Hello,

We supply molecular biology teaching and service labs. They need a small bench dry block heater that takes a mix of closed microtubes at once, for digests, lysis and denaturing. We expect to sell about 1,500 a year, at a middle price.

It should hold at least 20 tubes of 1.5 ml, 12 of 0.5 ml and 32 of 0.2 ml. The bodies measure 10.8 mm and 7.9 mm across for the two larger sizes. The smallest is a 17 degree cone, 6.0 mm across at its shoulder. Tubes must be easy to take out with gloves.

Users set anything from 37 to 105 °C and a time. They must see both together and hear when it is ready and when it has finished. It should go from 25 to 105 °C within 15 minutes and then hold within 1 °C.

It stands under a shelf: at most 310 mm wide, 230 mm deep and 125 mm high with tubes in place, not counting the cord. One person carries it between benches, so 3.5 kg at most.

The supply is 220 V ±10%, 50/60 Hz, through the usual detachable cord with an IEC 60320 C13 connector. Several units share one strip, so each may draw 300 W at most. Keys and switches should need no more than 6 N.

Tubes get knocked over. A 20 ml spill beside the tubes, or a splash on the controls, must not reach live parts. The case is wiped with water or 70% ethanol. Whatever holds the tubes must come out without opening the case, for washing or autoclaving at 121 °C.

If the temperature control fails, heating must stop by itself. Outer case surfaces should stay below 60 °C in a 30 °C room; the heated part itself may be hot if marked. The unit must meet IEC 61010-1.

Kind regards

The designer's answer:

**What the heat, the tubes and the spills ask for**

The brief sets three main cases.
- Heat: about 1.5 kg of aluminium through 80 K takes 1.5 × 900 × 80 = 108 kJ. In 15 minutes that is 120 W before losses.
- Low mains: at −10% volts a heater gives 81% of its rating. A 200 W element (242 ohms) still gives 162 W, and at 242 V it draws 242 W, under the 300 W limit.
- Spill: 20 ml beside something hot that lifts out, with mains in the same case.

**Tubes and heat**

1. **One block with interleaved wells.** Gloved fingers want about 25 mm between 1.5 ml tubes. Twenty of them alone then fill 20 × 6.25 = 125 cm², and separate fields for the other sizes come on top. On a 12.5 mm grid the smaller wells use the gaps, so 24 large, 15 medium and 37 small wells fit in 146 × 95 mm, or 139 cm². The last grid place takes the holding screw. The block is 34 mm high: the large wells are 30.5 deep and leave a 3.5 mm floor.

2. **Heater under a fixed plate.** Heaters in the block would take their wires to the sink. Cartridges of 10 mm in the plate would want it about 16 mm thick, 0.22 kg more than a 10 mm plate. A bought silicone foil mat, 140 × 89 mm, is clamped under a 10 mm aluminium plate instead. About 100 cm² of it is left after its openings, so it carries 2 W/cm². The mat is rated for 230 °C; I estimate 185 °C in use, still to be tested.

3. **Sensor in the block.** A 0.05 mm air film between plate and block drops 20 × 0.00005 / (0.03 × 0.0139) = 2.4 K at an assumed 20 W of holding power, more than the 1 °C allowed. The probe therefore passes through the plate and stands 12 mm in the block. Two 4 mm dowels stand 15.5 mm, so the block finds them before it can strike the probe.

4. **One screw and a lifter.** An M3 × 35 screw holds the block, with 4.5 mm of thread in the plate. The same hole is tapped M4 at its top. With the screw out, a bought thumb screw goes in and lifts the 1.1 kg block.

5. **A separate cut-out.** A one-shot 150 °C cut-out in the plate is wired in series with the mat. It opens whatever the electronics do.

**A hot, wet bay in a plastic case**

6. **Electronics beside the heater.** Feet, floor, air, carrier, standoffs, plate and block add up to 8 + 3 + 6 + 1 + 20 + 10 + 34 = 82 mm, and closed tubes reach 93 mm. A power board underneath needs about 37 mm with its parts and air. That makes 130 mm, over the limit, with mains under the spill. So the block stands left and the boards go right.

7. **An open gap over a shut bay.** A seal rubbing on the block would carry heat to the case and wear at each removal. The block has 2 mm of air all round instead. Below it, the plate is the floor of a bay and a 3 mm silicone boot its wall. The boot's tongue is pinched from 3 to 2.5 mm in the plate's edge, and a bead under the deck presses its flange by 0.75 mm. The bay holds about 2.5 × 24 × 487 mm³ = 29 ml with the block in. Only the sensor's hole passes through the plate, and it has a sealing washer.

8. **Ceramic standoffs.** Four 8 mm steatite hexagons, 20 long, leak about 4 × 3 × 55 × 10⁻⁶ / 0.02 × 80 = 2.6 W. Brass would leak some forty times more. They stand in a 1 mm steel carrier with 6 mm felt on its floor, which shields the case. Plate and carrier each have an earth screw.

9. **A second barrier.** A 7 mm dam crosses the base between carrier and power board. The heater's mains leads leave the carrier 8 mm above the dam's top, and floor slots drain the heater's side.

**Controls that can be splashed**

10. **Sloping panel and level dial.** A 16 × 2 display shows temperature and time together. Four keys and the display lie under film with no opening over them. The film is left unbonded over a 20 mm square at each key, so that it can flex. A sealed encoder with an O-ring carries the dial.

11. **Latching power switch.** Its 1 N/mm return spring is fitted 2 mm compressed and travels 3 mm, which gives 5 N. The latch brings the peak to 5.3 N. Splashes can run in round its button, and a seal there could take more than the 0.7 N left below 6 N. So the switch carries only 5 V, with reinforced insulation from the mains. It feeds the control board and holds in a relay on the power board, which cuts off the mat when the button is out. The model shows the boards bare: this circuit and its insulation aren't in it yet. Water that runs in drips from the switch's leads about 30 mm ahead of the power board. A second 7 mm dam between them stops 90 × 59 × 7 mm³ = 37 ml, even before the sound slots drain it, and all mains leads lie behind it.

**Making 1,500 a year**

- Base and upper shell: injection moulded PC-ABS V0, 3 mm walls. Folded steel needs no mould, but would need added pieces for the bosses, the inlet's seat and the sealing bead. Moulding asks for draft, cored bosses and a slide at the inlet.
- Dial and bezel: injection moulded ABS, hollow, with thin walls.
- Block and heater plate: milled 6061, with drilled wells and blind threads. The block is anodised black.
- Clamp plate and carrier: laser cut; the carrier is then folded, so its corners are relieved.
- Boot: compression moulded silicone.
- Overlay: polyester, keys embossed hot, then trimmed. Backing film, felt and labels are die cut.
- Boards: FR-4, mains and 5 V to be kept apart.
- Bought: mat, sensor, cut-out, standoffs, display, switches, encoder, C14 inlet with fuse, lifter, feet and fasteners.

**Putting it together**

1. Press the dowels into the plate and stretch on the boot. Fit sensor, cut-out, earth lead and standoffs, then mat and clamp plate.
2. Fit nuts, grommets, felt and earth lead to the carrier, then screw the standoffs to it.
3. Fit feet, inlet, power board and heater unit to the base.
4. Fit film, switch, display, control board, encoder, bezel and dial to the upper shell.
5. Connect the leads with the shell held above the base, then close with four screws from below. This presses the boot's flange.
6. Lower the block onto its dowels and screw it down. Add labels; test earth and insulation, and calibrate.

**Against the brief**

| Target | Verdict |
|---|---|
| 20 / 12 / 32 tubes | Wells met: 24 / 15 / 37; lids side by side to be tested |
| Removal with gloves | To be tested; large wells are 25 mm apart, but small tubes stand between, 12.5 mm from them |
| 310 × 230 × 125 mm | Met: about 275 × 205 × 110, inlet included |
| 3.5 kg | Met: 2.75 kg |
| 37 to 105 °C, within 1 °C | To be tested; laid out for 120 °C |
| 15 minutes to 105 °C | To be tested; 108 kJ / 162 W = 11 minutes at low mains, before losses |
| Supply and cord | Cord met: C14 inlet; 220 V element, but the boards' 5 V supply is to be tested from 198 to 242 V at 50 and 60 Hz |
| 300 W | Met: the mat's 242 W at 242 V leaves 58 W for its tolerance and the boards |
| Display and sound | Display met; the buzzer isn't in the model yet, only its slots |
| 6 N | Switch not shown: 5.3 N leaves 0.7 N for the tolerances of spring and latch, still to be worked out; keys to be tested, up to 4.5 N expected |
| 20 ml spill, splashes | To be tested; the bay holds about 29 ml, and behind the power button are only 5 V and a dam for 37 ml |
| Water and ethanol | To be tested on the plastics |
| Removable, autoclavable | Removal met: one screw; the black anodising in the autoclave to be tested |
| Heating stops on failure | To be tested; 150 °C cut-out |
| Case below 60 °C | To be tested; the deck's edge, 2 mm from the block, is the worst place: work out its heat first, and widen the gap if need be |
| IEC 61010-1 | To be tested, once the boards' clearances and creepage are laid out |
| Middle price | Not costed |

What stays open or comes with this design:
- There is no lid, so the hot block is exposed and carries only a warning label beside it. Closed tubes can pop open near 100 °C, so the buyer must be asked about a lid or lid locks.
- The bay must be wiped out after a spill.
- The cut-out works once and then needs service.
- The power button cuts off the mat and the controls, but the power board stays live until the cord is unplugged. A label at the inlet must say so.
- With a failed triac at 242 V I estimate the mat at 215 °C, only 15 K below its rating. This must be worked out with the cut-out's lag; a cooler cut-out or a mat rated higher would mend it.
- The film takes more than half of the key force.
- A 1.5 ml lid's tab reaches 10 mm toward a small well 12.5 mm away, so lids may touch when every well is full. If 20, 12 and 32 tubes don't fit together or can't be gripped, the grid must widen.
- Bleach would attack the block.
- Plugging in can take 50 N against 27 N of weight, so the user must steady the case.

design.py (build123d, millimetres) builds the pieces and their assembly, and ends with product, the parts list, where each made piece names the folder of its shop programs. Its other words: bodies: what moves as one, the first standing still; joins: how the copies of a body hold; joints: a tree, each at 0 in the pose drawn; after: joints that move first; holds_by: the pair that keeps a setting, or hand, or load; loose: taken away before the rest moves; flexible: thin and springy; stops: copies that meet at the end of a range; springs: their two ends; cables: drawn only; order: each copy with the way it comes from, and how far; show: about six seconds of the product at work; comes_out: pulls right out; beside: lies by the product; prop: only held or worked on; bends: pressed aside as the other moves; in_place: wound, tied or threaded where it sits; yearly: how many are made in a year; spec: the ratings, loads, sizes and flows of such a product. Part 1 of 2:

FILE: design.py
"""Dry block heater, 220 V 200 W, for 1.5, 0.5 and 0.2 ml microtubes."""
from functools import cache
from math import cos, radians, sin, tan

from build123d import *


# Case
WIDTH, DEPTH, WALL, EDGE_R, DRAFT = 275, 201, 3, 7, 3
FLOOR_Z, SEAM_Z, CREASE_Z, BACK_Z = 8, 25.5, 45.5, 49
FLANK_R, FLANK_Z = 380, 18  # the crowned sides, and the height of their axis
SLOPE, PEAK_R, RIDGE_R, BACK_R = 45, 12, 8, 85
SCOOP_Y, SCOOP_Z, SCOOP_R = 28.5, 88.5, 93
DECK_Z, DECK_RISE, DECK_R = 70.5, 2.5, 8
BANK_Y, BANK_ANGLE, BANK_R = 54, 60, 14
STEP_X, STEP_R = 36, 1.5
BASE_DRAFT, BASE_R = 4, 4
SEAM_GAP, DIP, DIP_L = 0.8, 3, 112
SKIRT, LIP_H, LIP_PLAY = 1.35, 3.5, 0.2
CASE_SCREWS = [(-118, -68, 55), (118, -62, 65), (-118, 74, 83), (118, 74, 83)]  # x, y and where tower meets boss
TOWER_BORE, TOWER_WALL, BOSS_D = 7.6, 2.2, 7
FEET = [(x, y) for x in (-98, 98) for y in (-68, 68)]
VENTS, VENT_PITCH, VENT_L, VENT_W = 11, 8, 44, 2.5
SOUND_AT, SOUND_SLOTS, SOUND_L = (68, -60), 5, 20  # under the buzzer
DAM_X, DAM_L, DAM_H = 42, DEPTH - 2 * WALL, 7  # keeps spills from the power board
DRIP_DAM = ((DAM_X + WIDTH / 2 - WALL) / 2, -36), (WIDTH / 2 - WALL - DAM_X, 1.8)  # place and size; stops what runs in at the power button
LEAN = tan(radians(DRAFT))
CREASE_Y = -DEPTH / 2 + (CREASE_Z - SEAM_Z) * LEAN
DECK_Y = CREASE_Y + (DECK_Z - CREASE_Z) / tan(radians(SLOPE))
PANEL = Plane((0, CREASE_Y, CREASE_Z), (1, 0, 0), (0, -sin(radians(SLOPE)), cos(radians(SLOPE))))
DECK = Plane((0, DECK_Y, DECK_Z), (1, 0, 0), (0, -sin(radians(DECK_RISE)), cos(radians(DECK_RISE))))
BACK = Plane((0, DEPTH / 2, SEAM_Z), (1, 0, 0), (0, 1, LEAN))

# Front panel: x, and the distance up the slope
OVERLAY = [(-123.5, 7, 6), (123.5, 7, 6), (114.5, 72, 6), (44.5, 72, 6), (44.5, 27.5, 3.5), (-121.5, 27.5, 6)]  # with corner radii
FILM, RECESS, CORNER = 0.254, 0.85, 1  # 10 mil film
KEYPAD_AT, KEY_PITCH = (69.5, 36), (23, 29)
KEY, KEY_R, KEY_H, KEY_HOLE = 12, 2.5, 0.8, 14
KEY_FREE = 20  # the backing film is cut wide of each key, so that the overlay flexes round its pillow
KEY_SWITCH_H, KEY_TRAVEL, KEY_GAP = 9.5, 0.35, 0.25  # the gap keeps the film from holding a key down
WINDOW_AT, WINDOW, WINDOW_R = (-36.5, 17.5), (61, 15), 2.5
LCD, LCD_HOLES, LCD_FRAME = (80, 36), (75, 31), (71.2, 24.2, 7)  # 16 x 2 module
LCD_SEAT, SPACER = 7, 6.35  # short posts and spacers keep clear of its frame
SWITCH_AT, SWITCH_D, SWITCH_HOLE, SWITCH_TRAVEL = (103, 21.5), 12, 12.4, 3
SWITCH_FLATS = 11  # they key the bush in the shell
SLIDER, SLIDER_L, SLIDER_Z, SWITCH_FLOOR = 5.5, 5.5, -0.5, -16.5  # the button's square foot, and the top and floor of its chamber
SPRING_WIRE, SPRING_D, SPRING_FREE, SPRING_RATE = 0.5, 5.2, 12.5, 1  # the button's return spring
SPRING_L = SLIDER_Z - SLIDER_L - SWITCH_FLOOR
LATCH_D, LATCH_Y, LATCH_Z, LATCHED = 0.4, 3, -4, 2  # the latch wire, its tip, and how far in it holds the button
NOTCH = LATCHED - LATCH_D / 2
HEART = [(-0.3, 0.3), (1.1, 2), (1.1, 2.3), (0.7, NOTCH), (0.2, NOTCH), (0.2, 2.3), (-0.3, 1.5)]  # the cam that the wire clicks over, placed from the wire's tip
TRACK, TRACK_IN = [(-0.8, -0.3), (3, -0.3), (3, 3.3), (0.9, 3.3), (0.65, 2.45), (0.4, 3.3), (-0.8, 3.3)], 0.7  # its recess, whose tooth turns the tip into the notch
PCB, BOARD_R = 1.6, 2
CONTROL, CONTROL_HOLES = (50, 60), (42, 52)
CONTROL_PLUGS = {"power": (0, 24), "display": (-19, 0), "encoder": (19, 0), "sensor": (0, -24)}
POST, PILOT_D, PILOT_L = 4.4, 1.7, 5.5
CONTROL_DEPTH, LCD_DEPTH = RECESS - FILM - KEY_H + KEY_GAP + KEY_SWITCH_H, LCD_SEAT + SPACER
WARNING_AT, WARNING_R, RATING, RATING_UP, LABEL = (-108.5, 11), 11, (27, 9), 18.5, 0.2

# Dial
DIAL_AT, COLLAR_D, COLLAR_Z, COLLAR_DRAFT = (82, 30), 67, 102, 5
CUP_D, CUP_DEPTH, CUP_WALL = 38.6, 12, 1.5  # depth and wall
RING_D, RING_BORE, BEZEL_D, BEZEL_H = 64.5, 47.4, 47, 1.5
DIAL_D, FACE_D, DIAL_H, DIAL_WALL, DIAL_TOP, CLICKS = 34.4, 29.5, 7, 1.6, 2, 24
DIMPLE_D, DIMPLE_H, DIMPLE_OUT, DIMPLE_ANGLE = 9, 1, 8.5, 115
SHAFT_D, SHAFT_FLAT, SHAFT_L, BUSH_D = 6, 4.5, 15, 7  # sealed encoder with a flatted 6 mm shaft
PEG_OUT, PEG_H = 7.5, 1.5  # its peg stands in a blind hole
CORD, GLAND = 1.5, (11, 1.15)  # an O-ring on its shoulder shuts the dial's cup
HUB_D, SLIT, SLIT_H = 8.8, 0.8, 5  # a spring ring closes the slit hub on the shaft
ENCODER_Z = COLLAR_Z - CUP_DEPTH - WALL

# Block. A well is: bore, depth where the cone starts, tip diameter, depth where it ends, depth of the point
BLOCK_AT, BLOCK, BLOCK_Z, BLOCK_R, BLOCK_EDGE, BLOCK_GAP = (-44.5, 1), (146, 95), 82, 2, 0.5, 2
BLOCK_H = 34
PITCH, LEAD_IN = 12.5, 0.5
LARGE = (11.1, 11, 5, 27.5, 30.5)  # tube 1.5 hole, depths
MEDIUM = (8.1, 8, 4, 19.5, 22)  # tube 0.5 hole, depths
SMALL = (6.3, 0, 3, 11, 14)  # tube 0.2 hole, 17 degrees included, depths
SCREW_AT, SCREW_SINK = (PITCH, 0), (6.3, 3.5)
GRID = [(i, j) for j in range(-3, 4) for i in range(-5, 6)[:: 1 if j % 2 else -1]]
WELLS = {  # 24 large, 15 medium and 37 small ones
    LARGE: [(i * PITCH, j * PITCH) for i, j in GRID if i % 2 and j % 2],
    MEDIUM: [(i * PITCH, j * PITCH) for i, j in GRID if not i % 2 and not j % 2],
    SMALL: [(i * PITCH, j * PITCH) for i, j in GRID if (i + j) % 2 and (i * PITCH, j * PITCH) != SCREW_AT],
}
TUBES = [(i * PITCH, -PITCH) for i in (-3, -1, 1, 3)]
LIFTER_D, LIFTER_L, LIFTER_TAP = 4, 30, 12  # the screw's hole is tapped M4 for the lifter, and passes the M3

# Heater, placed from the middle of the block. Only the sensor's sealed hole goes through the plate
PLATE_T, TAP_L, DRILL_L = 10, 6.2, 7.5
PITCHES = {3: 0.5, 4: 0.7, 5: 0.8}
DOWELS, DOWEL_D, DOWEL_L = [(-3 * PITCH, 0), (5 * PITCH, 0)], 4, 22  # they key the block and lead it over the sensor
DOWEL_BORE, DOWEL_IN, DOWEL_HOLE = 3.97, 6.5, (4.2, 16.5, 1.8)  # tight in the plate; bore, depth and lead-in in the block
SENSOR_AT, SENSOR_D, SENSOR_SEAL = (-PITCH, 0), 5, 1
PROBE_D, PROBE_H, PROBE_HOLE = 3, 12, (3.3, 13, 0.8)  # the sensor's tip stands in the block
CUTOUT_AT, EARTH_AT, PATCH_AT, PATCH = (30, 0), (57, -19), (58, 14), (14, 10)
STANDOFFS, STANDOFF_AF, STANDOFF_H, STUD_L = [(x, y) for x in (-64, 64) for y in (-38, 38)], 8, 20, 5
MAT, MAT_T, MAT_SQUEEZE, MAT_NOTCH, CLAMP_T = (140, 89), 1.5, 0.15, 14, 3
MAT_WINDOWS = [(SENSOR_AT, 14, 14), (CUTOUT_AT, 32, 32), ((EARTH_AT[0], EARTH_AT[1] + 6), 11, 24)]  # the cut-out's tabs pass at any angle
CLAMP_SCREWS, M3_HOLE = [(x, y) for x in (-45, 0, 45) for y in (-33, 33)], 3.4
CARRIER_SCREWS = [(x, y) for x in (-40, 40) for y in (-38, 38)]
TRAY, TRAY_H, SHEET, BEND_R, TRAY_RELIEF = (161, 110), 45, 1, 1, 3
GROMMET_D, GROMMET_UP = 12, 15  # the mains leads leave through the end wall, above the dam
TRAY_HOLES = [(STANDOFFS, M3_HOLE), (CARRIER_SCREWS, 4.2), ([EARTH_AT], 5.4), ([SENSOR_AT], GROMMET_D)]
WASHER = 0.5  # spring washers keep the screws tight on warm plastic and silicone
PAD, PAD_T, PAD_R = (158, 107), 6, 3
PAD_HOLES = [(STANDOFFS + CARRIER_SCREWS + [EARTH_AT], 10.5), ([SENSOR_AT], GROMMET_D + 6)]
PLATE_Z = BLOCK_Z - BLOCK_H - PLATE_T
TRAY_Z = PLATE_Z - STANDOFF_H - SHEET

# The boot shuts the block's bay off from the case. Sizes across are taken from the block's side
BOOT_WALL, BOOT_GAP, BOOT_FLANGE, TONGUE = 3, 2.5, 9.5, 2
GROOVE_UP, GROOVE_W, GROOVE_IN = 3, 2.5, 3  # in the plate's edge; it pinches the boot's tongue
BEAD_OUT, BEAD_W, BEAD_H, BEAD_PRESS = 7, 1.5, 1.5, 0.75  # under the deck; it presses the boot's flange
BEAD_Z = DECK_Z - WALL - BEAD_H + (BLOCK_AT[1] - DECK_Y) * tan(radians(DECK_RISE))

# Mains
VOLTS, WATTS = 220, 200
INLET_X, INLET_Z, INLET_SCREWS, INLET_BORE = 93, 22.5, 36, 3.2
LIVE, NEUTRAL, EARTH = (-7, 2.5), (7, 2.5), (0, 6.5)  # pins of IEC 60320 C14
INLET_BODY, INLET_PLAY, INLET_ROOM = (27, 31, 16), 0.25, 20  # cut-out 27.5 x 31.5; the floor is let down under it
POWER_AT, POWER_Z, POWER, POWER_HOLES = (85, 12), 21, (70, 80), (61, 71)
POWER_PLUGS = {"mains": (12, 33), "heater": (-14, 33), "control": (-12, -33), "switch": (26, -10)}

UP, DOWN = (Align.CENTER, Align.CENTER, Align.MIN), (Align.CENTER, Align.CENTER, Align.MAX)


def grid(pitch, at=(0, 0)):
    """The four corners of a rectangle."""
    return [(at[0] + i * pitch[0] / 2, at[1] + j * pitch[1] / 2) for j in (1, -1) for i in (-1, 1)]


def panel(at, depth=0):
    return PANEL.location * Pos(*at, -depth)


KEYS = grid(KEY_PITCH, KEYPAD_AT)  # plus, start, minus, stop
PANEL_SCREWS = [(at, LCD_SEAT) for at in grid(LCD_HOLES, WINDOW_AT)] + [(at, CONTROL_DEPTH) for at in grid(CONTROL_HOLES, KEYPAD_AT)]


def side_view(inset, deck):
    """The console's section through the shoulder, or through the deck."""
    low, high = SEAM_Z - 8, COLLAR_Z + 20
    back = lambda z: Vector(DEPTH / 2 - (z - SEAM_Z) * LEAN - inset, z)
    front = lambda z: Vector(-back(z).X, z)
    crease = front(CREASE_Z - inset * tan(radians(SLOPE / 2)) / (1 - LEAN))
    with BuildSketch() as view:
        near = lambda point: view.vertices().sort_by_distance(point)[0]
        with BuildLine():
            bow = JernArc(back(BACK_Z), (-LEAN, 1), BACK_R - inset, 50)
            Polyline(back(BACK_Z), back(low), front(low), crease, crease + Vector(1 / tan(radians(SLOPE)), 1) * (high - CREASE_Z), bow @ 1)
        make_face()
        with Locations((SCOOP_Y, SCOOP_Z + SCOOP_R)):
            Circle(SCOOP_R + inset, mode=Mode.SUBTRACT)
        ridge, peak = view.vertices().sort_by(Axis.Y)[-2:]
        fillet(near(peak), PEAK_R - inset)
        fillet(near(ridge), RIDGE_R - inset)
        if deck:
            level = lambda y: Vector(y, DECK_Z - inset + (y - DECK_Y) * tan(radians(DECK_RISE)))
            foot = level(BANK_Y + inset * tan(radians(BANK_ANGLE / 2)))
            bank = lambda z: foot + Vector(1 / tan(radians(BANK_ANGLE)), 1) * (z - foot.Y)
            Polygon(level(-DEPTH), foot, bank(high), (-DEPTH, high), align=None, mode=Mode.SUBTRACT)
            fillet(near(foot), BANK_R + inset)
            fillet(near(level(DECK_Y)), DECK_R - inset)
            fillet(near(bank(ridge.Y - 5)), DECK_R - inset)
    return view.sketch


def console_side(inset, side):
    """The deck (-1) or the shoulder (1), with its crowned flank."""
    with BuildPart() as half:
        extrude(Plane.YZ * side_view(inset, side < 0), WIDTH, both=True)
        with Locations(Plane((side * (WIDTH / 2 - FLANK_R), 0, FLANK_Z), (0, 0, 1), (0, 1, 0))):
            Cylinder(FLANK_R - inset, 2 * DEPTH, mode=Mode.INTERSECT)
        split(bisect_by=Plane((STEP_X + (inset if side > 0 else 3 * WALL), 0, DECK_Z), z_dir=(side, 0, -side * LEAN)))
        fillet(half.faces().sort_by(Axis((0, 0, 0), (side, 0, 0)))[-1].edges().sort_by(Axis.Z)[1:], EDGE_R - inset)
        if side > 0 and not inset:
            fillet(half.faces().sort_by(Axis.X)[0].edges().sort_by(Axis.Z)[1:], STEP_R)
    return half.part


@cache
def console(inset):
    """The solid upper case with its collar, inset from the outside."""
    with BuildPart() as body:
        add(console_side(inset, -1) + console_side(inset, 1))
        with BuildSketch(Plane.XY.offset(COLLAR_Z - inset)), Locations(DIAL_AT):
            Circle(COLLAR_D / 2 - inset)
        extrude(amount=-20, taper=-COLLAR_DRAFT)
        if not inset:
            collar = body.faces().filter_by(GeomType.CONE).sort_by(SortBy.AREA)[-1]
            fillet(collar.edges().filter_by(GeomType.LINE, reverse=True), 1)
        with BuildSketch(Plane.XY.offset(COLLAR_Z)), Locations(DIAL_AT):
            Circle(CUP_D / 2 + 0.15 + inset)
        extrude(amount=-CUP_DEPTH - inset, taper=1, mode=Mode.SUBTRACT)
    return body.part


def under_seam(gap):
    """All that lies below the seam, which dips in the middle of the back."""
    with BuildPart() as below:
        with Locations((0, 0, SEAM_Z + gap)):
            Box(2 * WIDTH, 2 * DEPTH, 100, align=DOWN)
        with BuildSketch(Plane.XZ.offset(-DEPTH)), Locations((0, SEAM_Z + gap)):
            Polygon((-DIP_L / 2, 0), (1.5 * DIP - DIP_L / 2, -DIP), (DIP_L / 2 - 1.5 * DIP, -DIP), (DIP_L / 2, 0), align=None)
        extrude(amount=DEPTH / 2 + 10, mode=Mode.SUBTRACT)
    return below.part


def lip(inset):
    with BuildPart() as plug:
        with BuildSketch(Plane.XY.offset(SEAM_Z - DIP)):
            RectangleRounded(WIDTH - 2 * inset, DEPTH - 2 * inset, EDGE_R - inset)
        extrude(amount=DIP + LIP_H, taper=1)
    return plug.part


def inlet_notch(way, grow=0):
    """The cut-out for the inlet's body, drafted toward the seam from above (1) or below (-1)."""
    wide, high = (size + 2 * (INLET_PLAY + grow) for size in INLET_BODY[:2])
    with BuildPart() as notch:
        with BuildSketch(Plane.XY.offset(INLET_Z + way * high / 2)), Locations((INLET_X, DEPTH / 2)):
            Rectangle(wide, 2 * (INLET_ROOM + grow))
        extrude(amount=-way * high, taper=-1)
    return notch.part


def round_block(out, mode=Mode.ADD):
    """Sketches the block's outline, grown by out."""
    return RectangleRounded(BLOCK[0] + 2 * out, BLOCK[1] + 2 * out, BLOCK_R + max(out, 0), mode=mode)


def bead():
    with BuildPart() as ring:
        for out, taper, mode in (BEAD_OUT + BEAD_W, -0.6, Mode.ADD), (BEAD_OUT, 0.6, Mode.SUBTRACT):
            with BuildSketch(Plane.XY.offset(BEAD_Z - 3)), Locations(BLOCK_AT):
                round_block(out)
            extrude(amount=15, taper=taper, mode=mode)
        split(bisect_by=Plane((*BLOCK_AT, BEAD_Z), z_dir=DECK.z_dir))
    return ring.part


def overlay_outline():
    with BuildSketch() as outline:
        Polygon(*(corner[:2] for corner in OVERLAY), align=None)
        for x, y, radius in OVERLAY:
            fillet(outline.vertices().sort_by_distance((x, y, 0))[0], radius)
    return outline.sketch


def flatted(d, across):
    with BuildSketch() as section:
        Circle(d / 2)
        Rectangle(across, d + 1, mode=Mode.INTERSECT)
    return section.sketch


def panel_post(at, depth):
    """A post behind the panel, with a slanted seat and an upright back, so that it leaves the core."""
    seat = Plane(panel(at, depth))
    with BuildPart() as post:
        with BuildSketch(Plane.XY.offset(seat.origin.Z - POST)), Locations((at[0], seat.from_local_coords((0, POST / 2)).Y)):
            Rectangle(POST, 3 * depth, align=(Align.CENTER, Align.MAX))
        extrude(amount=3 * depth, taper=-0.6)
        with Locations(seat), Locations((0, -POST / 2)):
            Box(2 * POST, 3 * depth, depth, align=(Align.CENTER, Align.MIN, Align.MIN), mode=Mode.INTERSECT)
    return post.part


def make_upper_shell(drilled=True):
    with BuildPart() as bosses:
        for x, y, z in CASE_SCREWS:
            with BuildSketch(Plane.XY.offset(z)), Locations((x, y)):
                Circle(BOSS_D / 2)
            extrude(amount=30, taper=-0.7)
            with BuildSketch(Plane.XY.offset(z)), Locations((x, y)):
                Circle(1.45)
            extrude(amount=30, taper=0.55, mode=Mode.SUBTRACT)
        for at, depth in PANEL_SCREWS:
            add(panel_post(at, depth))
        add(bead())
        add(console(WALL / 2), mode=Mode.INTERSECT)
    with BuildPart() as shell:
        add(console(0))
        add([console(WALL), under_seam(SEAM_GAP), lip(SKIRT), inlet_notch(1)], mode=Mode.SUBTRACT)
        add(bosses.part)
        if drilled:
            with Locations([panel(at, depth) for at, depth in PANEL_SCREWS]):
                add(revolved((0, 0), (PILOT_D / 2, 0), (PILOT_D / 2, PILOT_L), (0, PILOT_L + point_of(PILOT_D))), mode=Mode.SUBTRACT)
        with BuildSketch(Plane.XY.offset(DECK_Z - 2 * WALL)), Locations(BLOCK_AT):
            RectangleRounded(BLOCK[0] + 2 * BLOCK_GAP, BLOCK[1] + 2 * BLOCK_GAP, BLOCK_R + 1)
        extrude(amount=20, taper=-1, mode=Mode.SUBTRACT)
        with BuildSketch(PANEL.offset(-RECESS)):
            add(overlay_outline())
            offset(amount=0.3)
        extrude(amount=RECESS, taper=-50, mode=Mode.SUBTRACT)
        with BuildSketch(PANEL):
            with Locations(KEYS):
                RectangleRounded(KEY_HOLE, KEY_HOLE, KEY_R + KEY_H)
            with Locations(WINDOW_AT):
                RectangleRounded(*WINDOW, WINDOW_R)
            with Locations(SWITCH_AT):
                add(flatted(SWITCH_HOLE, SWITCH_FLATS + 0.2))
        extrude(amount=-WALL, mode=Mode.SUBTRACT)
        with Locations((*DIAL_AT, ENCODER_Z)):
            Cylinder(BUSH_D / 2 + 0.1, WALL, align=UP, mode=Mode.SUBTRACT)
            Cylinder(GLAND[0] / 2, GLAND[1], align=UP, mode=Mode.SUBTRACT)
            with Locations((PEG_OUT, 0)):
                Cylinder(1.1, PEG_H + 0.2, align=UP, mode=Mode.SUBTRACT)
    return shell.part


@cache
def bowl(inset):
    """The solid base, inset from the outside."""
    grow = (LIP_H + 1) * tan(radians(BASE_DRAFT)) - inset
    with BuildPart() as body:
        with BuildSketch(Plane.XY.offset(SEAM_Z + LIP_H + 1)):
            RectangleRounded(WIDTH + 2 * grow, DEPTH + 2 * grow, EDGE_R + grow)
        extrude(amount=FLOOR_Z + inset - SEAM_Z - LIP_H - 1, taper=BASE_DRAFT)
        fillet(body.edges().group_by(Axis.Z)[0], BASE_R - inset)
    return body.part


def towers(grow):
    """The screw wells that rise from the base's underside, grown by a wall."""
    with BuildPart() as cones:
        for x, y, z in CASE_SCREWS + [(BLOCK_AT[0] + x, BLOCK_AT[1] + y, TRAY_Z) for x, y in CARRIER_SCREWS]:
            top = z - TOWER_WALL + grow
            with BuildSketch(Plane.XY.offset(top)), Locations((x, y)):
                Circle(TOWER_BORE / 2 + grow)
            extrude(amount=FLOOR_Z - top, taper=-1)
    return cones.part


def make_base():
    with BuildPart() as base:
        add(bowl(0))
        with BuildSketch(Plane.XZ.offset(-DEPTH / 2)), Locations((INLET_X, INLET_Z)):  # flat seat of the inlet
            Polygon((-21, SEAM_Z - INLET_Z), (-21, 0), (-15, -10), (15, -10), (21, 0), (21, SEAM_Z - INLET_Z), align=None)
        extrude(amount=WALL)
        add(split(inlet_notch(-1, WALL), Plane.XZ.offset(-DEPTH / 2), mode=Mode.PRIVATE))
        add(under_seam(0), mode=Mode.INTERSECT)
        add(lip(SKIRT + LIP_PLAY))
        add([bowl(WALL), inlet_notch(-1)], mode=Mode.SUBTRACT)
        with BuildSketch(Plane.XY.offset(INLET_Z - 4)), Locations((INLET_X, DEPTH / 2 - WALL)):  # upright seat of its nuts
            Rectangle(INLET_SCREWS + 10, WALL, align=(Align.CENTER, Align.MAX))
        extrude(amount=12, taper=-0.5, mode=Mode.SUBTRACT)
        add(towers(TOWER_WALL))
        fillet(base.faces().filter_by(Plane.XY).filter_by_position(Axis.Z, FLOOR_Z + 1, FLOOR_Z + WALL + 0.1)[0].inner_wires().edges().filter_by(GeomType.CIRCLE), 0.8)
        add(towers(0), mode=Mode.SUBTRACT)
        with Locations(CASE_SCREWS):
            Hole(1.95, TOWER_WALL)
        with Locations((*BLOCK_AT, TRAY_Z)), Locations(CARRIER_SCREWS):
            Hole(1.8, TOWER_WALL)
        with BuildSketch(Plane.XY.offset(POWER_Z)), Locations(grid(POWER_HOLES, POWER_AT)):
            Circle(3)
        extrude(amount=FLOOR_Z + WALL - POWER_Z, taper=-1)
        with BuildSketch(Plane.XY.offset(POWER_Z)), Locations(grid(POWER_HOLES, POWER_AT)):
            Circle(1.2)
        extrude(amount=FLOOR_Z + WALL - POWER_Z, taper=0.6, mode=Mode.SUBTRACT)
        for at, size in ((DAM_X, 0), (1.8, DAM_L)), DRIP_DAM:
            with BuildSketch(Plane.XY.offset(FLOOR_Z + WALL)), Locations(at):
                Rectangle(*size)
            extrude(amount=DAM_H, taper=1)
        with BuildSketch(Plane.XY.offset(FLOOR_Z)):
            for at, count, length in (BLOCK_AT, VENTS, VENT_L), (SOUND_AT, SOUND_SLOTS, SOUND_L):
                with Locations(at), GridLocations(VENT_PITCH, 0, count, 1):
                    SlotOverall(length, VENT_W, rotation=90)
        extrude(amount=WALL, mode=Mode.SUBTRACT)
        with BuildSketch(Plane.XZ.offset(-DEPTH / 2)), Locations((INLET_X, INLET_Z)), GridLocations(INLET_SCREWS, 0, 2, 1):
            Circle(INLET_BORE / 2)
        extrude(amount=2 * WALL, mode=Mode.SUBTRACT)
    return base.part


def revolved(*outline):
    """A round body from its half section, as (radius, z)."""
    with BuildPart() as body:
        with BuildSketch(Plane.XZ):
            Polygon(*outline, align=None)
        revolve(axis=Axis.Z)
    return body.part


def well_radius(well, depth):
    bore, start, tip, end, _ = well
    return (bore + (tip - bore) * max(depth - start, 0) / (end - start)) / 2


def point_of(d):
    """The length of a 118 degree drill's point."""
    return d / 2 / tan(radians(59))


def blind(d, depth, lead_in):
    """A drilled hole with a chamfered mouth, going up from z = 0."""
    return revolved((0, 0), (d / 2 + lead_in, 0), (d / 2, lead_in), (d / 2, depth), (0, depth + point_of(d)))


def stepped(d, length, core, depth):
    """A hole that is drilled to depth, and tapped or reamed to length, going up from z = 0."""
    return revolved((0, 0), (d / 2, 0), (d / 2, length), (core / 2, length), (core / 2, depth), (0, depth + point_of(core)))


def make_block():
    with BuildPart() as block:
        with BuildSketch():
            RectangleRounded(*BLOCK, BLOCK_R)
        extrude(amount=-BLOCK_H)
        chamfer(block.edges().group_by(Axis.Z)[-1], BLOCK_EDGE)
        for well, places in WELLS.items():
            bore, start, tip, end, depth = well
            mouth = well_radius(well, LEAD_IN)
            wall = [(mouth + LEAD_IN, 0), (mouth, -LEAD_IN)] + [(bore / 2, -start)] * (start > 0)
            hole = revolved((0, 0), *wall, (tip / 2, -end), (tip / 2, point_of(tip) - depth), (0, -depth))
            with Locations(places):
                add(hole, mode=Mode.SUBTRACT)
        with Locations(SCREW_AT):
            CounterBoreHole((LIFTER_D - PITCHES[LIFTER_D]) / 2, SCREW_SINK[0] / 2, SCREW_SINK[1])
            Hole(LIFTER_D / 2, LIFTER_TAP)
        for places, hole in (DOWELS, DOWEL_HOLE), ([SENSOR_AT], PROBE_HOLE):
            with Locations(Plane.XY.offset(-BLOCK_H)), Locations(places):
                add(blind(*hole), mode=Mode.SUBTRACT)
    return block.part


def make_heater_plate():
    m3, m4 = (stepped(d, TAP_L, d - PITCHES[d], DRILL_L) for d in (3, 4))
    with BuildPart() as plate:
        with BuildSketch():
            round_block(0)
            with Locations(SENSOR_AT):
                Circle(SENSOR_D / 2, mode=Mode.SUBTRACT)
        extrude(amount=PLATE_T)
        with BuildSketch(Plane.XY.offset(GROOVE_UP)):
            round_block(1)
            round_block(-GROOVE_IN, Mode.SUBTRACT)
        extrude(amount=GROOVE_W, mode=Mode.SUBTRACT)
        for places, hole in (STANDOFFS + CLAMP_SCREWS, m3), ([CUTOUT_AT, EARTH_AT], m4):
            with Locations(places):
                add(hole, mode=Mode.SUBTRACT)
        for places, hole in ([SCREW_AT], m3), (DOWELS, stepped(DOWEL_BORE, DOWEL_IN, DOWEL_D - 0.2, DRILL_L)):
            with Locations(Plane.XY.offset(PLATE_T)), Locations(places):
                add(hole, rotation=(180, 0, 0), mode=Mode.SUBTRACT)
    return plate.part


BOOT_FOOT = GROOVE_UP + (GROOVE_W - BOOT_WALL) / 2
BOOT_MOUTH = Plane((0, 0, BEAD_Z + BEAD_PRESS - PLATE_Z), (1, 0, 0), DECK.z_dir)


def make_boot():
    with BuildPart() as boot:
        with BuildSketch(Plane.XY.offset(BOOT_FOOT)):
            round_block(BOOT_GAP + BOOT_WALL)
        extrude(amount=BLOCK_H)
        fillet(boot.edges().group_by(Axis.Z)[0], 2)
        split(bisect_by=BOOT_MOUTH.offset(-1), keep=Keep.BOTTOM)
        with BuildSketch(BOOT_MOUTH):
            round_block(BOOT_FLANGE)
        extrude(amount=BOOT_WALL, dir=(0, 0, -1))
        for z, out in (BOOT_FOOT, -TONGUE), (BOOT_FOOT + BOOT_WALL, BOOT_GAP):
            with BuildSketch(Plane.XY.offset(z)):
                round_block(out)
            extrude(amount=BLOCK_H, mode=Mode.SUBTRACT)
        fillet(boot.faces().filter_by(Plane.XY).sort_by(Axis.Z)[-1].outer_wire().edges(), 1)
    return boot.part


def mat_outline(screw_hole):
    with BuildSketch() as outline:
        Rectangle(*MAT)
        with Locations(STANDOFFS):
            Rectangle(MAT_NOTCH, MAT_NOTCH, mode=Mode.SUBTRACT)
        fillet(outline.vertices(), 2)
        for at, wide, long in MAT_WINDOWS:
            with Locations(at):
                RectangleRounded(wide, long, wide / 3, mode=Mode.SUBTRACT)
        with Locations(CLAMP_SCREWS):
            Circle(screw_hole / 2, mode=Mode.SUBTRACT)
    return outline.sketch


def make_clamp_plate():
    with BuildPart() as clamp:
        with BuildSketch():
            add(mat_outline(M3_HOLE))
            with Locations(PATCH_AT):
                RectangleRounded(PATCH[0] + 2, PATCH[1] + 2, 2, mode=Mode.SUBTRACT)
        extrude(amount=CLAMP_T)
    return clamp.part


def make_carrier():
    with BuildPart() as carrier:
        for plane, size, length in (Plane.XZ, TRAY[0], TRAY[1] / 2 - TRAY_RELIEF), (Plane.YZ, TRAY[1], TRAY[0] / 2 - TRAY_RELIEF):
            with BuildSketch(plane) as channel:
                Rectangle(size, TRAY_H, align=(Align.CENTER, Align.MIN))
                with Locations((0, SHEET)):
                    Rectangle(size - 2 * SHEET, TRAY_H, align=(Align.CENTER, Align.MIN), mode=Mode.SUBTRACT)
                fillet(channel.vertices().group_by(Axis.Y)[1], BEND_R)
                fillet(channel.vertices().group_by(Axis.Y)[0], BEND_R + SHEET)
            extrude(amount=length, both=True)
        for places, d in TRAY_HOLES:
            with Locations(places):
                Hole(d / 2)
        with Locations(Plane.YZ.offset(TRAY[0] / 2)), Locations((0, GROMMET_UP)):
            Hole(GROMMET_D / 2, SHEET)
    return carrier.part


def make_insulation_pad():
    with BuildPart() as pad:
        with BuildSketch():
            RectangleRounded(*PAD, PAD_R)
            for places, d in PAD_HOLES:
                with Locations(places):
                    Circle(d / 2, mode=Mode.SUBTRACT)
        extrude(amount=PAD_T)
    return pad.part


def make_window():  # the overlay's clear field, as a film that backs the whole overlay and is unbroken over the display
    with BuildPart() as window:
        with BuildSketch():
            add(overlay_outline())
            with Locations(KEYS):
                RectangleRounded(KEY_FREE, KEY_FREE, KEY_R + KEY_H, mode=Mode.SUBTRACT)
            with Locations(SWITCH_AT):
                Circle(SWITCH_HOLE / 2, mode=Mode.SUBTRACT)
        extrude(amount=FILM)
    return window.part


def make_rating_label():
    with BuildPart() as label:
        with BuildSketch():
            RectangleRounded(*RATING, CORNER)
        extrude(amount=LABEL)
    return label.part


def key_pillows():
    with BuildPart() as pillows:
        with BuildSketch(Plane.XY.offset(KEY_H)), Locations(KEYS):
            RectangleRounded(KEY, KEY, KEY_R)
        extrude(amount=-KEY_H, taper=-45)
    return pillows.part


def make_overlay():
    with BuildPart() as overlay:
        with BuildSketch():
            add(overlay_outline())
            with Locations(WINDOW_AT):
                RectangleRounded(*WINDOW, WINDOW_R, mode=Mode.SUBTRACT)
            with Locations(SWITCH_AT):
                Circle(SWITCH_HOLE / 2, mode=Mode.SUBTRACT)
        extrude(amount=FILM)
        add(Pos(0, 0, FILM) * key_pillows())
        add(key_pillows(), mode=Mode.SUBTRACT)
    return overlay.part


def make_ring_label():
    with BuildPart() as label:
        with BuildSketch():
            Circle(RING_D / 2)
            Circle(RING_BORE / 2, mode=Mode.SUBTRACT)
        extrude(amount=LABEL)
    return label.part


def make_warning_label():
    with BuildPart() as label:
        with BuildSketch() as triangle:
            RegularPolygon(WARNING_R, 3, rotation=90)
            fillet(triangle.vertices(), CORNER)
        extrude(amount=LABEL)
    return label.part


def make_bezel():
    outside, inside, taper = CUP_D / 2, CUP_D / 2 - CUP_WALL, CUP_DEPTH * tan(radians(1))
    floor = CUP_WALL - CUP_DEPTH
    with BuildPart() as bezel:
        with BuildSketch(Plane.XZ) as section:
            Polygon((BUSH_D / 2 + 0.1, -CUP_DEPTH), (outside - taper, -CUP_DEPTH), (outside, 0), (BEZEL_D / 2, 0), (BEZEL_D / 2, BEZEL_H),
                    (inside, BEZEL_H), (inside - taper, floor), (BUSH_D / 2 + 0.1, floor), align=None)
            fillet(section.vertices().group_by(Axis.Y)[-1], 0.9)
            fillet(section.vertices().group_by(Axis.Y)[1].sort_by(Axis.X)[-1], 0.5)
        revolve(axis=Axis.Z)
    return bezel.part


def shaft_section(shrink=0):
    with BuildSketch() as section:
        Circle((SHAFT_D - shrink) / 2)
        split(bisect_by=Plane.YZ.offset(SHAFT_FLAT - (SHAFT_D + shrink) / 2), keep=Keep.BOTTOM)
    return section.sketch


def make_dial():
    """The shaft's end lies at z = 0."""
    rim, face, skirt = DIAL_D / 2, FACE_D / 2, DIAL_TOP - DIAL_H
    with BuildPart() as dial:
        with BuildSketch(Plane.XZ) as section:
            Polygon((0, 0), (face - 0.8, 0), (rim - DIAL_WALL - 0.1, -1), (rim - DIAL_WALL, skirt), (rim, skirt), (rim - 0.1, DIAL_TOP - 1),
                    (face + 0.2, DIAL_TOP - 1), (face, DIAL_TOP), (0, DIAL_TOP), align=None)
            fillet(section.vertices().group_by(Axis.Y)[-1].sort_by(Axis.X)[-1], 0.7)
        revolve(axis=Axis.Z)
        with BuildSketch():  # hub
            Circle(HUB_D / 2)
        extrude(amount=-DIAL_H, taper=0.6)
        fillet(dial.edges(Select.LAST).filter_by(GeomType.CIRCLE).group_by(Axis.Z)[-1], 0.4)
        extrude(shaft_section(0.1), -DIAL_H, taper=-0.52, mode=Mode.SUBTRACT)
        with BuildSketch(Plane.XY.offset(SLIT_H - DIAL_H)):
            Rectangle(SLIT, HUB_D + 1)
        extrude(amount=-SLIT_H, taper=-0.6, mode=Mode.SUBTRACT)
        with Locations((DIMPLE_OUT, 0, DIAL_TOP)):
            Cone(DIMPLE_D / 2 - 0.3, DIMPLE_D / 2, DIMPLE_H, align=DOWN, mode=Mode.SUBTRACT)
        with Locations((0, 0, DIAL_TOP - 1)), PolarLocations((rim + face) / 2, CLICKS):
            Hole(0.6, 0.4)
    return dial.part


def make_board(size, holes, d):
    with BuildPart() as board:
        with BuildSketch():
            RectangleRounded(*size, BOARD_R)
            with Locations(grid(holes)):
                Circle(d / 2, mode=Mode.SUBTRACT)
        extrude(amount=PCB)
    return board.part


def make_control_board():
    return make_board(CONTROL, CONTROL_HOLES, 2.7)


def make_power_board():
    return make_board(POWER, POWER_HOLES, 3.2)


def make_screw(d, length, head, high, pointed=False):
    """Pan head with a cross recess."""
    tip = (0.1 * d, 0.8 * d) if pointed else (0.38 * d, 0.12 * d)
    with BuildPart() as screw:
        add(revolved((0, -length), (tip[0], -length), (d / 2, tip[1] - length), (d / 2, 0), (head / 2, 0), (head / 2, 0.45 * high), (0.3 * head, high), (0, high)))
        with Locations((0, 0, high)), PolarLocations(0, 2, angular_range=180):
            Box(d, d / 4, 0.6 * high, align=DOWN, mode=Mode.SUBTRACT)
    return screw.part


def make_inlet_screw():
    with BuildPart() as screw:
        add(revolved((0, -10), (1.5, -10), (1.5, -1.5), (2.75, -0.25), (2.75, 0), (0, 0)))
        with PolarLocations(0, 2, angular_range=180):
            Box(3, 0.7, 1.2, align=DOWN, mode=Mode.SUBTRACT)
    return screw.part


def make_nut(d, across, high):
    with BuildPart() as nut:
        with BuildSketch():
            RegularPolygon(across / 2, 6, major_radius=False)
            Circle(d / 2, mode=Mode.SUBTRACT)
        extrude(amount=high)
    return nut.part


def make_washer(bore, outside, thick):
    return revolved((bore / 2, 0), (outside / 2, 0), (outside / 2, thick), (bore / 2, thick))


def make_clinch_nut(d, shank, outside, high):
    return revolved((d / 2, -0.9), (shank / 2, -0.9), (shank / 2, 0), (outside / 2, 0), (outside / 2, high), (d / 2, high))


def drawer_body(play):
    """The fuse drawer's front, and behind it the tray for a 5 x 20 fuse."""
    with BuildPart() as body:
        with Locations((0, -10.2, 4.5)):
            Box(24 + play, 8.6 + play, 2.5, align=DOWN)
            Box(23 + play, 7.6 + play, 17, align=DOWN)
        with Locations((0, -5, 4.5)):  # tongue to prise it out by
            Box(9 + play, 3 + play, 1.5, align=DOWN)
    return body.part


def make_inlet():
    """IEC 60320 C14; z points out of the case, y is up."""
    with BuildPart() as inlet:
        with BuildSketch() as flange:
            Polygon((-23.5, 0), (-15, -16.5), (15, -16.5), (23.5, 0), (15, 16.5), (-15, 16.5), align=None)
            fillet(flange.vertices(), 3)
        extrude(amount=2.5)
        with BuildSketch():
            RectangleRounded(28, 32.5, 2)
        extrude(amount=4.5)
        Box(*INLET_BODY, align=DOWN)
        with BuildSketch(Plane.XY.offset(4.5)):
            Polygon((-12.2, -3.5), (12.2, -3.5), (12.2, 7.8), (7.5, 12.5), (-7.5, 12.5), (-12.2, 7.8), align=None)
        extrude(amount=-17, mode=Mode.SUBTRACT)
        add(drawer_body(0.2), mode=Mode.SUBTRACT)
        with Locations((*LIVE, -12.5), (*NEUTRAL, -12.5)):
            Box(2, 4, 12, align=UP)
        with Locations((*EARTH, -12.5)):
            Box(2, 4, 15, align=UP)
        with Locations([(*pin, -INLET_BODY[2]) for pin in (LIVE, NEUTRAL, EARTH)]):
            Box(0.8, 4.8, 8, align=DOWN)
        with Locations((0, 0, 2.5)), GridLocations(INLET_SCREWS, 0, 2, 1):
            CounterSinkHole(INLET_BORE / 2, 3, counter_sink_angle=90)
    return inlet.part


def make_fuse_drawer():
    with BuildPart() as drawer:
        add(drawer_body(0))
        with Locations((0, -7.5, 4.5)):
            Box(7, 2, 2, align=DOWN, mode=Mode.SUBTRACT)
            with GridLocations(11.5, 0, 2, 1):
                Box(3, 3.5, 0.6, align=DOWN, mode=Mode.SUBTRACT)
    return drawer.part


def make_power_switch():
    with BuildPart() as switch:
        with BuildSketch():
            RectangleRounded(14, 14, 0.8)
        extrude(amount=3.5, taper=8)
        extrude(flatted(SWITCH_D, SWITCH_FLATS), -10)
        Cylinder(5.3, 18, align=DOWN)
        with Locations((0, 0, -18)), GridLocations(5, 0, 2, 1):
            Box(0.6, 3, 6, align=DOWN)
        with Locations((0, 0, 3.5)):
            Box(9.7, 9.7, SWITCH_TRAVEL + 0.3, align=DOWN, mode=Mode.SUBTRACT)
        Cylinder(2.55, 14, mode=Mode.SUBTRACT)
        with BuildSketch(Plane.XY.offset(SWITCH_FLOOR)):
            Rectangle(SLIDER + 0.1, SLIDER + 0.1)
            with Locations((0, LATCH_Y)):
                Rectangle(4, LATCH_D + 0.2)
        extrude(amount=SLIDER_Z - SWITCH_FLOOR, mode=Mode.SUBTRACT)
        add(make_latch_wire(), mode=Mode.SUBTRACT)
    return switch.part


def make_power_button():
    with BuildPart() as button:
        with Locations((0, 0, SWITCH_TRAVEL + 0.2)):
            Box(9.5, 9.5, 5, align=UP)
            fillet(button.edges().filter_by(Axis.Z), 0.6)
            Cylinder(2.5, 7, align=DOWN)
        with Locations((0, 0, SLIDER_Z)):
            Box(SLIDER, SLIDER, SLIDER_L, align=DOWN)
        with BuildSketch(Plane.XZ.offset(-SLIDER / 2)), Locations((0, LATCH_Z)):
            Polygon(*TRACK, align=None)
            Polygon(*HEART, align=None, mode=Mode.SUBTRACT)
        extrude(amount=TRACK_IN, mode=Mode.SUBTRACT)
    return button.part


def make_latch_wire():
    """Its foot is hooked in the switch's floor, and its tip runs round the heart cam."""
    foot, tip = SWITCH_FLOOR - 0.6, SLIDER / 2 - TRACK_IN + 0.1
    with BuildPart() as wire:
        with BuildLine(Plane.YZ) as path:
            FilletPolyline((tip, foot), (LATCH_Y, foot), (LATCH_Y, LATCH_Z), (tip, LATCH_Z), radius=LATCH_D)
        with BuildSketch(Plane.XZ.offset(-tip)), Locations((0, foot)):
            Circle(LATCH_D / 2)
        sweep(path=path.line)
    return wire.part


def make_key_switch():
    with BuildPart() as switch:
        Box(6, 6, 3.5, align=UP)
        with Locations((0, 0, 1)):
            Cylinder(1.8, 3, align=UP, mode=Mode.SUBTRACT)
        with GridLocations(7, 4.5, 2, 2):
            Box(1.5, 0.7, 0.3, align=UP)
    return switch.part


def make_key_stem():
    return revolved((0, 1 + KEY_TRAVEL), (1.75, 1 + KEY_TRAVEL), (1.75, 4), (1.5, KEY_SWITCH_H), (0, KEY_SWITCH_H))


def make_display():
    with BuildPart() as display:
        add(make_board(LCD, LCD_HOLES, 2.7))
        with Locations((0, 0, PCB)):
            Box(*LCD_FRAME, align=UP)
        with Locations((-10, 5)):  # serial interface
            Box(42, 19, 10, align=DOWN)
        with Locations((11, 5, -4)):
            Box(10, 10, 2.5)
    return display.part


def make_encoder():
    with BuildPart() as encoder:
        Box(17, 14, 6.5, align=DOWN)
        Cylinder(BUSH_D / 2, 7, align=UP)
        with Locations((0, 0, -3)):
            Cylinder(SHAFT_D / 2 + 0.03, 10, align=UP, mode=Mode.SUBTRACT)
        with Locations((PEG_OUT, 0)):
            Cylinder(1, PEG_H, align=UP)
        with Locations((0, -5, -6.5)), GridLocations(2.5, 0, 3, 1):
            Box(0.9, 0.4, 4, align=DOWN)
    return encoder.part


def make_encoder_shaft():
    with BuildPart() as shaft:
        with Locations((0, 0, -3)):
            Cylinder(SHAFT_D / 2, SHAFT_L - DIAL_H + 2.5, align=UP)
        extrude(shaft_section(), SHAFT_L)
    return shaft.part


def make_heater_mat():
    with BuildPart() as mat:
        extrude(mat_outline(7), -MAT_T)
        with Locations(PATCH_AT):
            Box(*PATCH, 4, align=DOWN)
    return mat.part


def make_sensor():
    """A thermistor in the tip of a thin stainless sheath, on a threaded body; z = 0 is the plate's underside."""
    with BuildPart() as sensor:
        with BuildSketch(Plane.XY.offset(-SENSOR_SEAL)):
            RegularPolygon(4.5, 6, major_radius=False)
        extrude(amount=-4)
        with Locations((0, 0, -SENSOR_SEAL)):
            Cylinder(SENSOR_D / 2, PLATE_T, align=UP)
            Cylinder(2.5, 10, align=DOWN)
        Cylinder(PROBE_D / 2, PLATE_T + PROBE_H, align=UP)
        fillet(sensor.edges().sort_by(Axis.Z)[-1], 1)
    return sensor.part


def make_thermal_fuse():
    """Its tabs stand out sideways, so that their receptacles lie between clamp plate and pad."""
    with BuildPart() as fuse:
        Cylinder(2, STUD_L, align=UP)
        with BuildSketch():
            RegularPolygon(9, 6, rotation=90)
        extrude(amount=-3)
        Cylinder(7.5, 11, align=DOWN)
        with Locations((0, 0, -10)), GridLocations(0, 22, 1, 2):
            Box(4.8, 8, 0.8)
    return fuse.part


def make_standoff():
    with BuildPart() as standoff:
        with BuildSketch():
            RegularPolygon(STANDOFF_AF / 2, 6, major_radius=False)
        extrude(amount=STANDOFF_H)
        Cylinder(1.5, STANDOFF_H + STUD_L, align=UP)
        Cylinder(1.5, 7, align=UP, mode=Mode.SUBTRACT)
    return standoff.part


def make_lifter():
    """A knurled thumb screw, standing on its head."""
    return revolved((0, 0), (7.6, 0), (8, 0.4), (8, 3.5), (4, 3.5), (4, 9.5), (LIFTER_D / 2, 9.5), (LIFTER_D / 2, 9.5 + LIFTER_L), (0, 9.5 + LIFTER_L))


def make_earth_lug():
    with BuildPart() as lug:
        add(make_washer(4.3, 8, 0.8))
        with Locations((0, 6)):
            Box(3.5, 6, 0.8, align=UP)
        with Locations((0, 11, -0.9)):
            Cylinder(1.7, 6, rotation=(90, 0, 0))
    return lug.part


def make_grommet():
    bore, neck, rim = GROMMET_D / 2 - 1.5, GROMMET_D / 2, GROMMET_D / 2 + 1.5
    return revolved((bore, -1.5), (rim, -1.5), (rim, 0), (neck, 0), (neck, SHEET), (rim, SHEET), (rim, SHEET + 1.5), (bore, SHEET + 1.5))


def make_tube():
    """A 1.5 ml microtube standing on the floor of its well, whose mouth is at z = 0; its cap is drawn shut"""
    tip = point_of(2.4) - LARGE[4]
    shoulder, top = tip + 18, tip + 40
    with BuildPart() as tube:
        add(revolved((0, tip), (1.2, tip), (2.1, tip + 1.2), (5.4, shoulder + 0.6), (5.4, top - 1.2), (6.5, top - 1.2), (6.5, top + 1), (0, top + 1)))
        with BuildSketch(Plane.XY.offset(top)):
            RectangleRounded(20, 6, 2)
        extrude(amount=1)
        add(revolved((0, tip + 1), (1.3, tip + 1.5), (4.5, shoulder), (4.5, top), (0, top)), mode=Mode.SUBTRACT)
    return tube.part


def heater(at, z):
    return Pos(BLOCK_AT[0] + at[0], BLOCK_AT[1] + at[1], z)

FLIP, MIDDLE = Rot(180, 0, 0), (0, 0)
INLET = Plane((INLET_X, DEPTH / 2, INLET_Z), (-1, 0, 0), (0, 1, 0)).location
SWITCH = panel(SWITCH_AT, RECESS - 2 * FILM)
DISPLAY = panel(WINDOW_AT, LCD_DEPTH + PCB)
CONTROL_BOARD = panel(KEYPAD_AT, CONTROL_DEPTH + PCB)
POWER_BOARD = Pos(*POWER_AT, POWER_Z)
ENCODER = Pos(*DIAL_AT, ENCODER_Z)
SHAFT = ENCODER * Rot(0, 0, DIMPLE_ANGLE)
CLAMP_Z = PLATE_Z - MAT_T + MAT_SQUEEZE - CLAMP_T
MAINS_GROMMET = heater((TRAY[0] / 2 - SHEET, 0), TRAY_Z + GROMMET_UP) * Rot(0, 90, 0)
EARTH_STUDS = [heater(EARTH_AT, PLATE_Z), heater(EARTH_AT, TRAY_Z) * Rot(0, 0, -90)]  # plate and carrier

if __name__ == "__main__":
    panel_screw, case_screw, board_screw = make_screw(2.2, 6.5, 4.2, 1.8, True), make_screw(3.5, 13, 6.9, 2.6, True), make_screw(2.9, 9.5, 5.5, 2.4, True)
    block_screw, clamp_screw, short_screw = (make_screw(3, length, 5.6, 2.4) for length in (35, 10, 6))
    display_screw, spacer = make_screw(2.2, 13, 4.2, 1.8, True), make_washer(2.4, 4, SPACER)
    earth_screw, earth_lug, toothed_washer, spring_washer = make_screw(4, 6, 8, 3.1), make_earth_lug(), make_washer(4.3, 8, 0.5), make_washer(3.2, 7, WASHER)
    standoff, grommet, tube = make_standoff(), make_grommet(), make_tube()
    key_switch, key_stem, inlet_screw = make_key_switch(), make_key_stem(), make_inlet_screw()
    inlet_nut = make_nut(3, 5.5, 2.4) + Pos(0, 0, 2.4) * make_washer(3, 5.2, 1.6)
    foot = revolved((0, 0), (0, -8), (6.7, -8), (8, 0))
    dowel = revolved((0, 0), (1.6, 0), (DOWEL_D / 2, 0.4), (DOWEL_D / 2, DOWEL_L - 0.4), (1.6, DOWEL_L), (0, DOWEL_L))
    clinch_nut = make_clinch_nut(3, 4.2, 6.3, 1.5)
    under_standoffs = [heater(at, TRAY_Z - WASHER) for at in STANDOFFS]
    under_towers = [heater(at, TRAY_Z - TOWER_WALL - WASHER) for at in CARRIER_SCREWS]
    under_clamp = [heater(at, CLAMP_Z - WASHER) for at in CLAMP_SCREWS]
    ears = [INLET * Pos(side * INLET_SCREWS / 2, 0) for side in (-1, 1)]
    assembly = Compound(children=[
        Location() * make_base(),  # Base-1
        Location() * make_upper_shell(),  # Upper shell-1
        *[Pos(x, y, FLOOR_Z) * foot for x, y in FEET],  # Foot
        *[Pos(x, y, z - TOWER_WALL) * FLIP * case_screw for x, y, z in CASE_SCREWS],  # Case screw
        heater(MIDDLE, BLOCK_Z) * make_block(),  # Block-1
        heater(SCREW_AT, BLOCK_Z - SCREW_SINK[1]) * block_screw,  # Block screw-1
        Pos(WIDTH / 2 + 10, 20, 0) * make_lifter(),  # Lifter-1
        *[heater(at, BLOCK_Z) * tube for at in TUBES],  # Tube
        heater(MIDDLE, PLATE_Z) * make_heater_plate(),  # Heater plate-1
        *[heater(at, PLATE_Z + PLATE_T - DOWEL_IN) * dowel for at in DOWELS],  # Dowel
        heater(MIDDLE, PLATE_Z) * make_boot(),  # Boot-1
        heater(MIDDLE, PLATE_Z) * make_heater_mat(),  # Heater mat-1
        heater(MIDDLE, CLAMP_Z) * make_clamp_plate(),  # Clamp plate-1
        *[place * FLIP * clamp_screw for place in under_clamp],  # Clamp screw
        heater(SENSOR_AT, PLATE_Z) * make_sensor(),  # Sensor-1
        heater(SENSOR_AT, PLATE_Z - SENSOR_SEAL) * make_washer(SENSOR_D + 0.2, 9, SENSOR_SEAL),  # Sealing washer-1
        heater(CUTOUT_AT, PLATE_Z) * make_thermal_fuse(),  # Thermal fuse-1
        *[stud * Pos(0, 0, -0.5) * toothed_washer for stud in EARTH_STUDS],  # Toothed washer
        *[stud * Pos(0, 0, -1.3) * earth_lug for stud in EARTH_STUDS],  # Earth lug
        *[stud * Pos(0, 0, -1.3) * FLIP * earth_screw for stud in EARTH_STUDS],  # Earth screw
        heater(EARTH_AT, TRAY_Z + SHEET) * make_clinch_nut(4, 5.4, 7.9, 2),  # Earth nut-1
        *[heater(at, TRAY_Z + SHEET) * standoff for at in STANDOFFS],  # Standoff
        *[place * spring_washer for place in under_standoffs + under_towers + under_clamp],  # Spring washer
        *[place * FLIP * short_screw for place in under_standoffs],  # Standoff screw
        heater(MIDDLE, TRAY_Z) * make_carrier(),  # Carrier-1
        *[heater(at, TRAY_Z + SHEET) * clinch_nut for at in CARRIER_SCREWS],  # Clinch nut
        *[place * FLIP * short_screw for place in under_towers],  # Carrier screw
        *[place * grommet for place in (heater(SENSOR_AT, TRAY_Z), MAINS_GROMMET)],  # Grommet
        heater(MIDDLE, TRAY_Z + SHEET) * make_insulation_pad(),  # Insulation pad-1
        POWER_BOARD * make_power_board(),  # Power board-1
        *[POWER_BOARD * Pos(*at, PCB) * board_screw for at in grid(POWER_HOLES)],  # Board screw
        INLET * make_inlet(),  # Inlet-1
        INLET * make_fuse_drawer(),  # Fuse drawer-1
        *[ear * Pos(0, 0, 2.5) * inlet_screw for ear in ears],  # Inlet screw
        *[ear * Pos(0, 0, -WALL) * FLIP * inlet_nut for ear in ears],  # Inlet nut
        panel(MIDDLE, RECESS - FILM) * make_overlay(),  # Overlay-1
        panel(MIDDLE, RECESS) * make_window(),  # Window-1
        DISPLAY * make_display(),  # Display-1
        *[panel(at, LCD_DEPTH) * spacer for at in grid(LCD_HOLES, WINDOW_AT)],  # Spacer
        *[DISPLAY * Pos(at) * FLIP * display_screw for at in grid(LCD_HOLES)],  # Display screw
        CONTROL_BOARD * make_control_board(),  # Control board-1
        *[CONTROL_BOARD * Pos(at) * FLIP * panel_screw for at in grid(CONTROL_HOLES)],  # Panel screw
        *[panel(at, CONTROL_DEPTH) * key_switch for at in KEYS],  # Key switch
        *[panel(at, CONTROL_DEPTH) * key_stem for at in KEYS],  # Key stem
        SWITCH * make_power_switch(),  # Power switch-1
        SWITCH * make_power_button(),  # Power button-1
        SWITCH * Pos(0, 0, SWITCH_FLOOR) * make_washer(SPRING_D - 2 * SPRING_WIRE, SPRING_D, SPRING_L),  # Return spring-1
        SWITCH * make_latch_wire(),  # Latch wire-1
        panel(SWITCH_AT, WALL + 2.5) * make_nut(SWITCH_D, 14, 2.5),  # Switch nut-1
        ENCODER * make_encoder(),  # Encoder-1
        ENCODER * Pos(0, 0, GLAND[1] / 2) * Torus((BUSH_D + CORD) / 2, CORD / 2),  # O-ring-1
        SHAFT * make_encoder_shaft(),  # Encoder shaft-1
        ENCODER * Pos(0, 0, WALL + CUP_WALL) * make_nut(BUSH_D, 10, 2),  # Encoder nut-1
        Pos(*DIAL_AT, COLLAR_Z) * make_bezel(),  # Bezel-1
        SHAFT * Pos(0, 0, SHAFT_L) * make_dial(),  # Dial-1
        SHAFT * Pos(0, 0, SHAFT_L - DIAL_H + 0.3) * make_washer(HUB_D - 0.16, HUB_D + 0.6, 3),  # Knob ring-1
        Pos(*DIAL_AT, COLLAR_Z) * make_ring_label(),  # Ring label-1
        DECK.location * Pos(WARNING_AT) * make_warning_label(),  # Warning label-1
        BACK.location * Pos(INLET_X, -RATING_UP) * make_rating_label(),  # Rating label-1
    ])


def copies(name, count):
    return [f"{name}-{n + 1}" for n in range(count)]


def made(folder, material, finish):
    return {"folder": folder, "material": material, "finish": finish}


def unit(name, material, finish, grams, *threads):
    """A bought part; a thread is male or not, d, pitch, from z, to z."""
    listed = [{"male": male, "d": d, "pitch": pitch, "from": [0, 0, start], "to": [0, 0, end]} for male, d, pitch, start, end in threads]
    return {"bought": name, "material": material, "finish": finish, "grams": grams, "threads": listed}


def spot(place, *point):
    return [round(v, 2) for v in (place * Pos(*point)).position]


def lead(d, colour, *points):
    ways = [(Vector(b) - Vector(a)).normalized() for a, b in zip(points[:1] + points, points[1:] + points[-1:])]
    return {"d": d, "finish": f"{colour} silicone", "through": [["frame", list(p), list(way)] for p, way in zip(points, ways)]}


def put(names, way, travel):
    return {"put": [names] if isinstance(names, str) else names, "from": list(way), "travel": travel}


TOP, BOTTOM, REAR, OUT, IN = (0, 0, 1), (0, 0, -1), (0, 1, 0), tuple(PANEL.z_dir), tuple(-PANEL.z_dir)
CREAM, BLACK, BLUE = "#e3e0c8 plastic", "#1b1b1f plastic", "#0a8fe0 plastic"
KEY_NAMES = ["plus", "start", "minus", "stop"]
INLET_NAME = "mains inlet IEC 60320 C14 250 V 10 A with fuse drawer and fuse 5x20 T2A"
SWITCH_NAME = ("latching push switch 12 V 0.5 A, 5 N, square 14, M12 bush with two flats; "
               f"return spring {SPRING_RATE} N/mm, wire {SPRING_WIRE}, free length {SPRING_FREE}")
KEY_NAME = "tactile switch 6x6x9.5, 1.3 N, 12 V 50 mA"
ENCODER_NAME = "rotary encoder with sealed shaft, IP67, 24 detents, 5 V"
PLATE, UNDER = heater(MIDDLE, PLATE_Z), TRAY_Z - PLATE_Z - 2.5
STEP, UNDONE, USUAL = 360 / CLICKS, 9 * 360, "usual values for such a bought part"
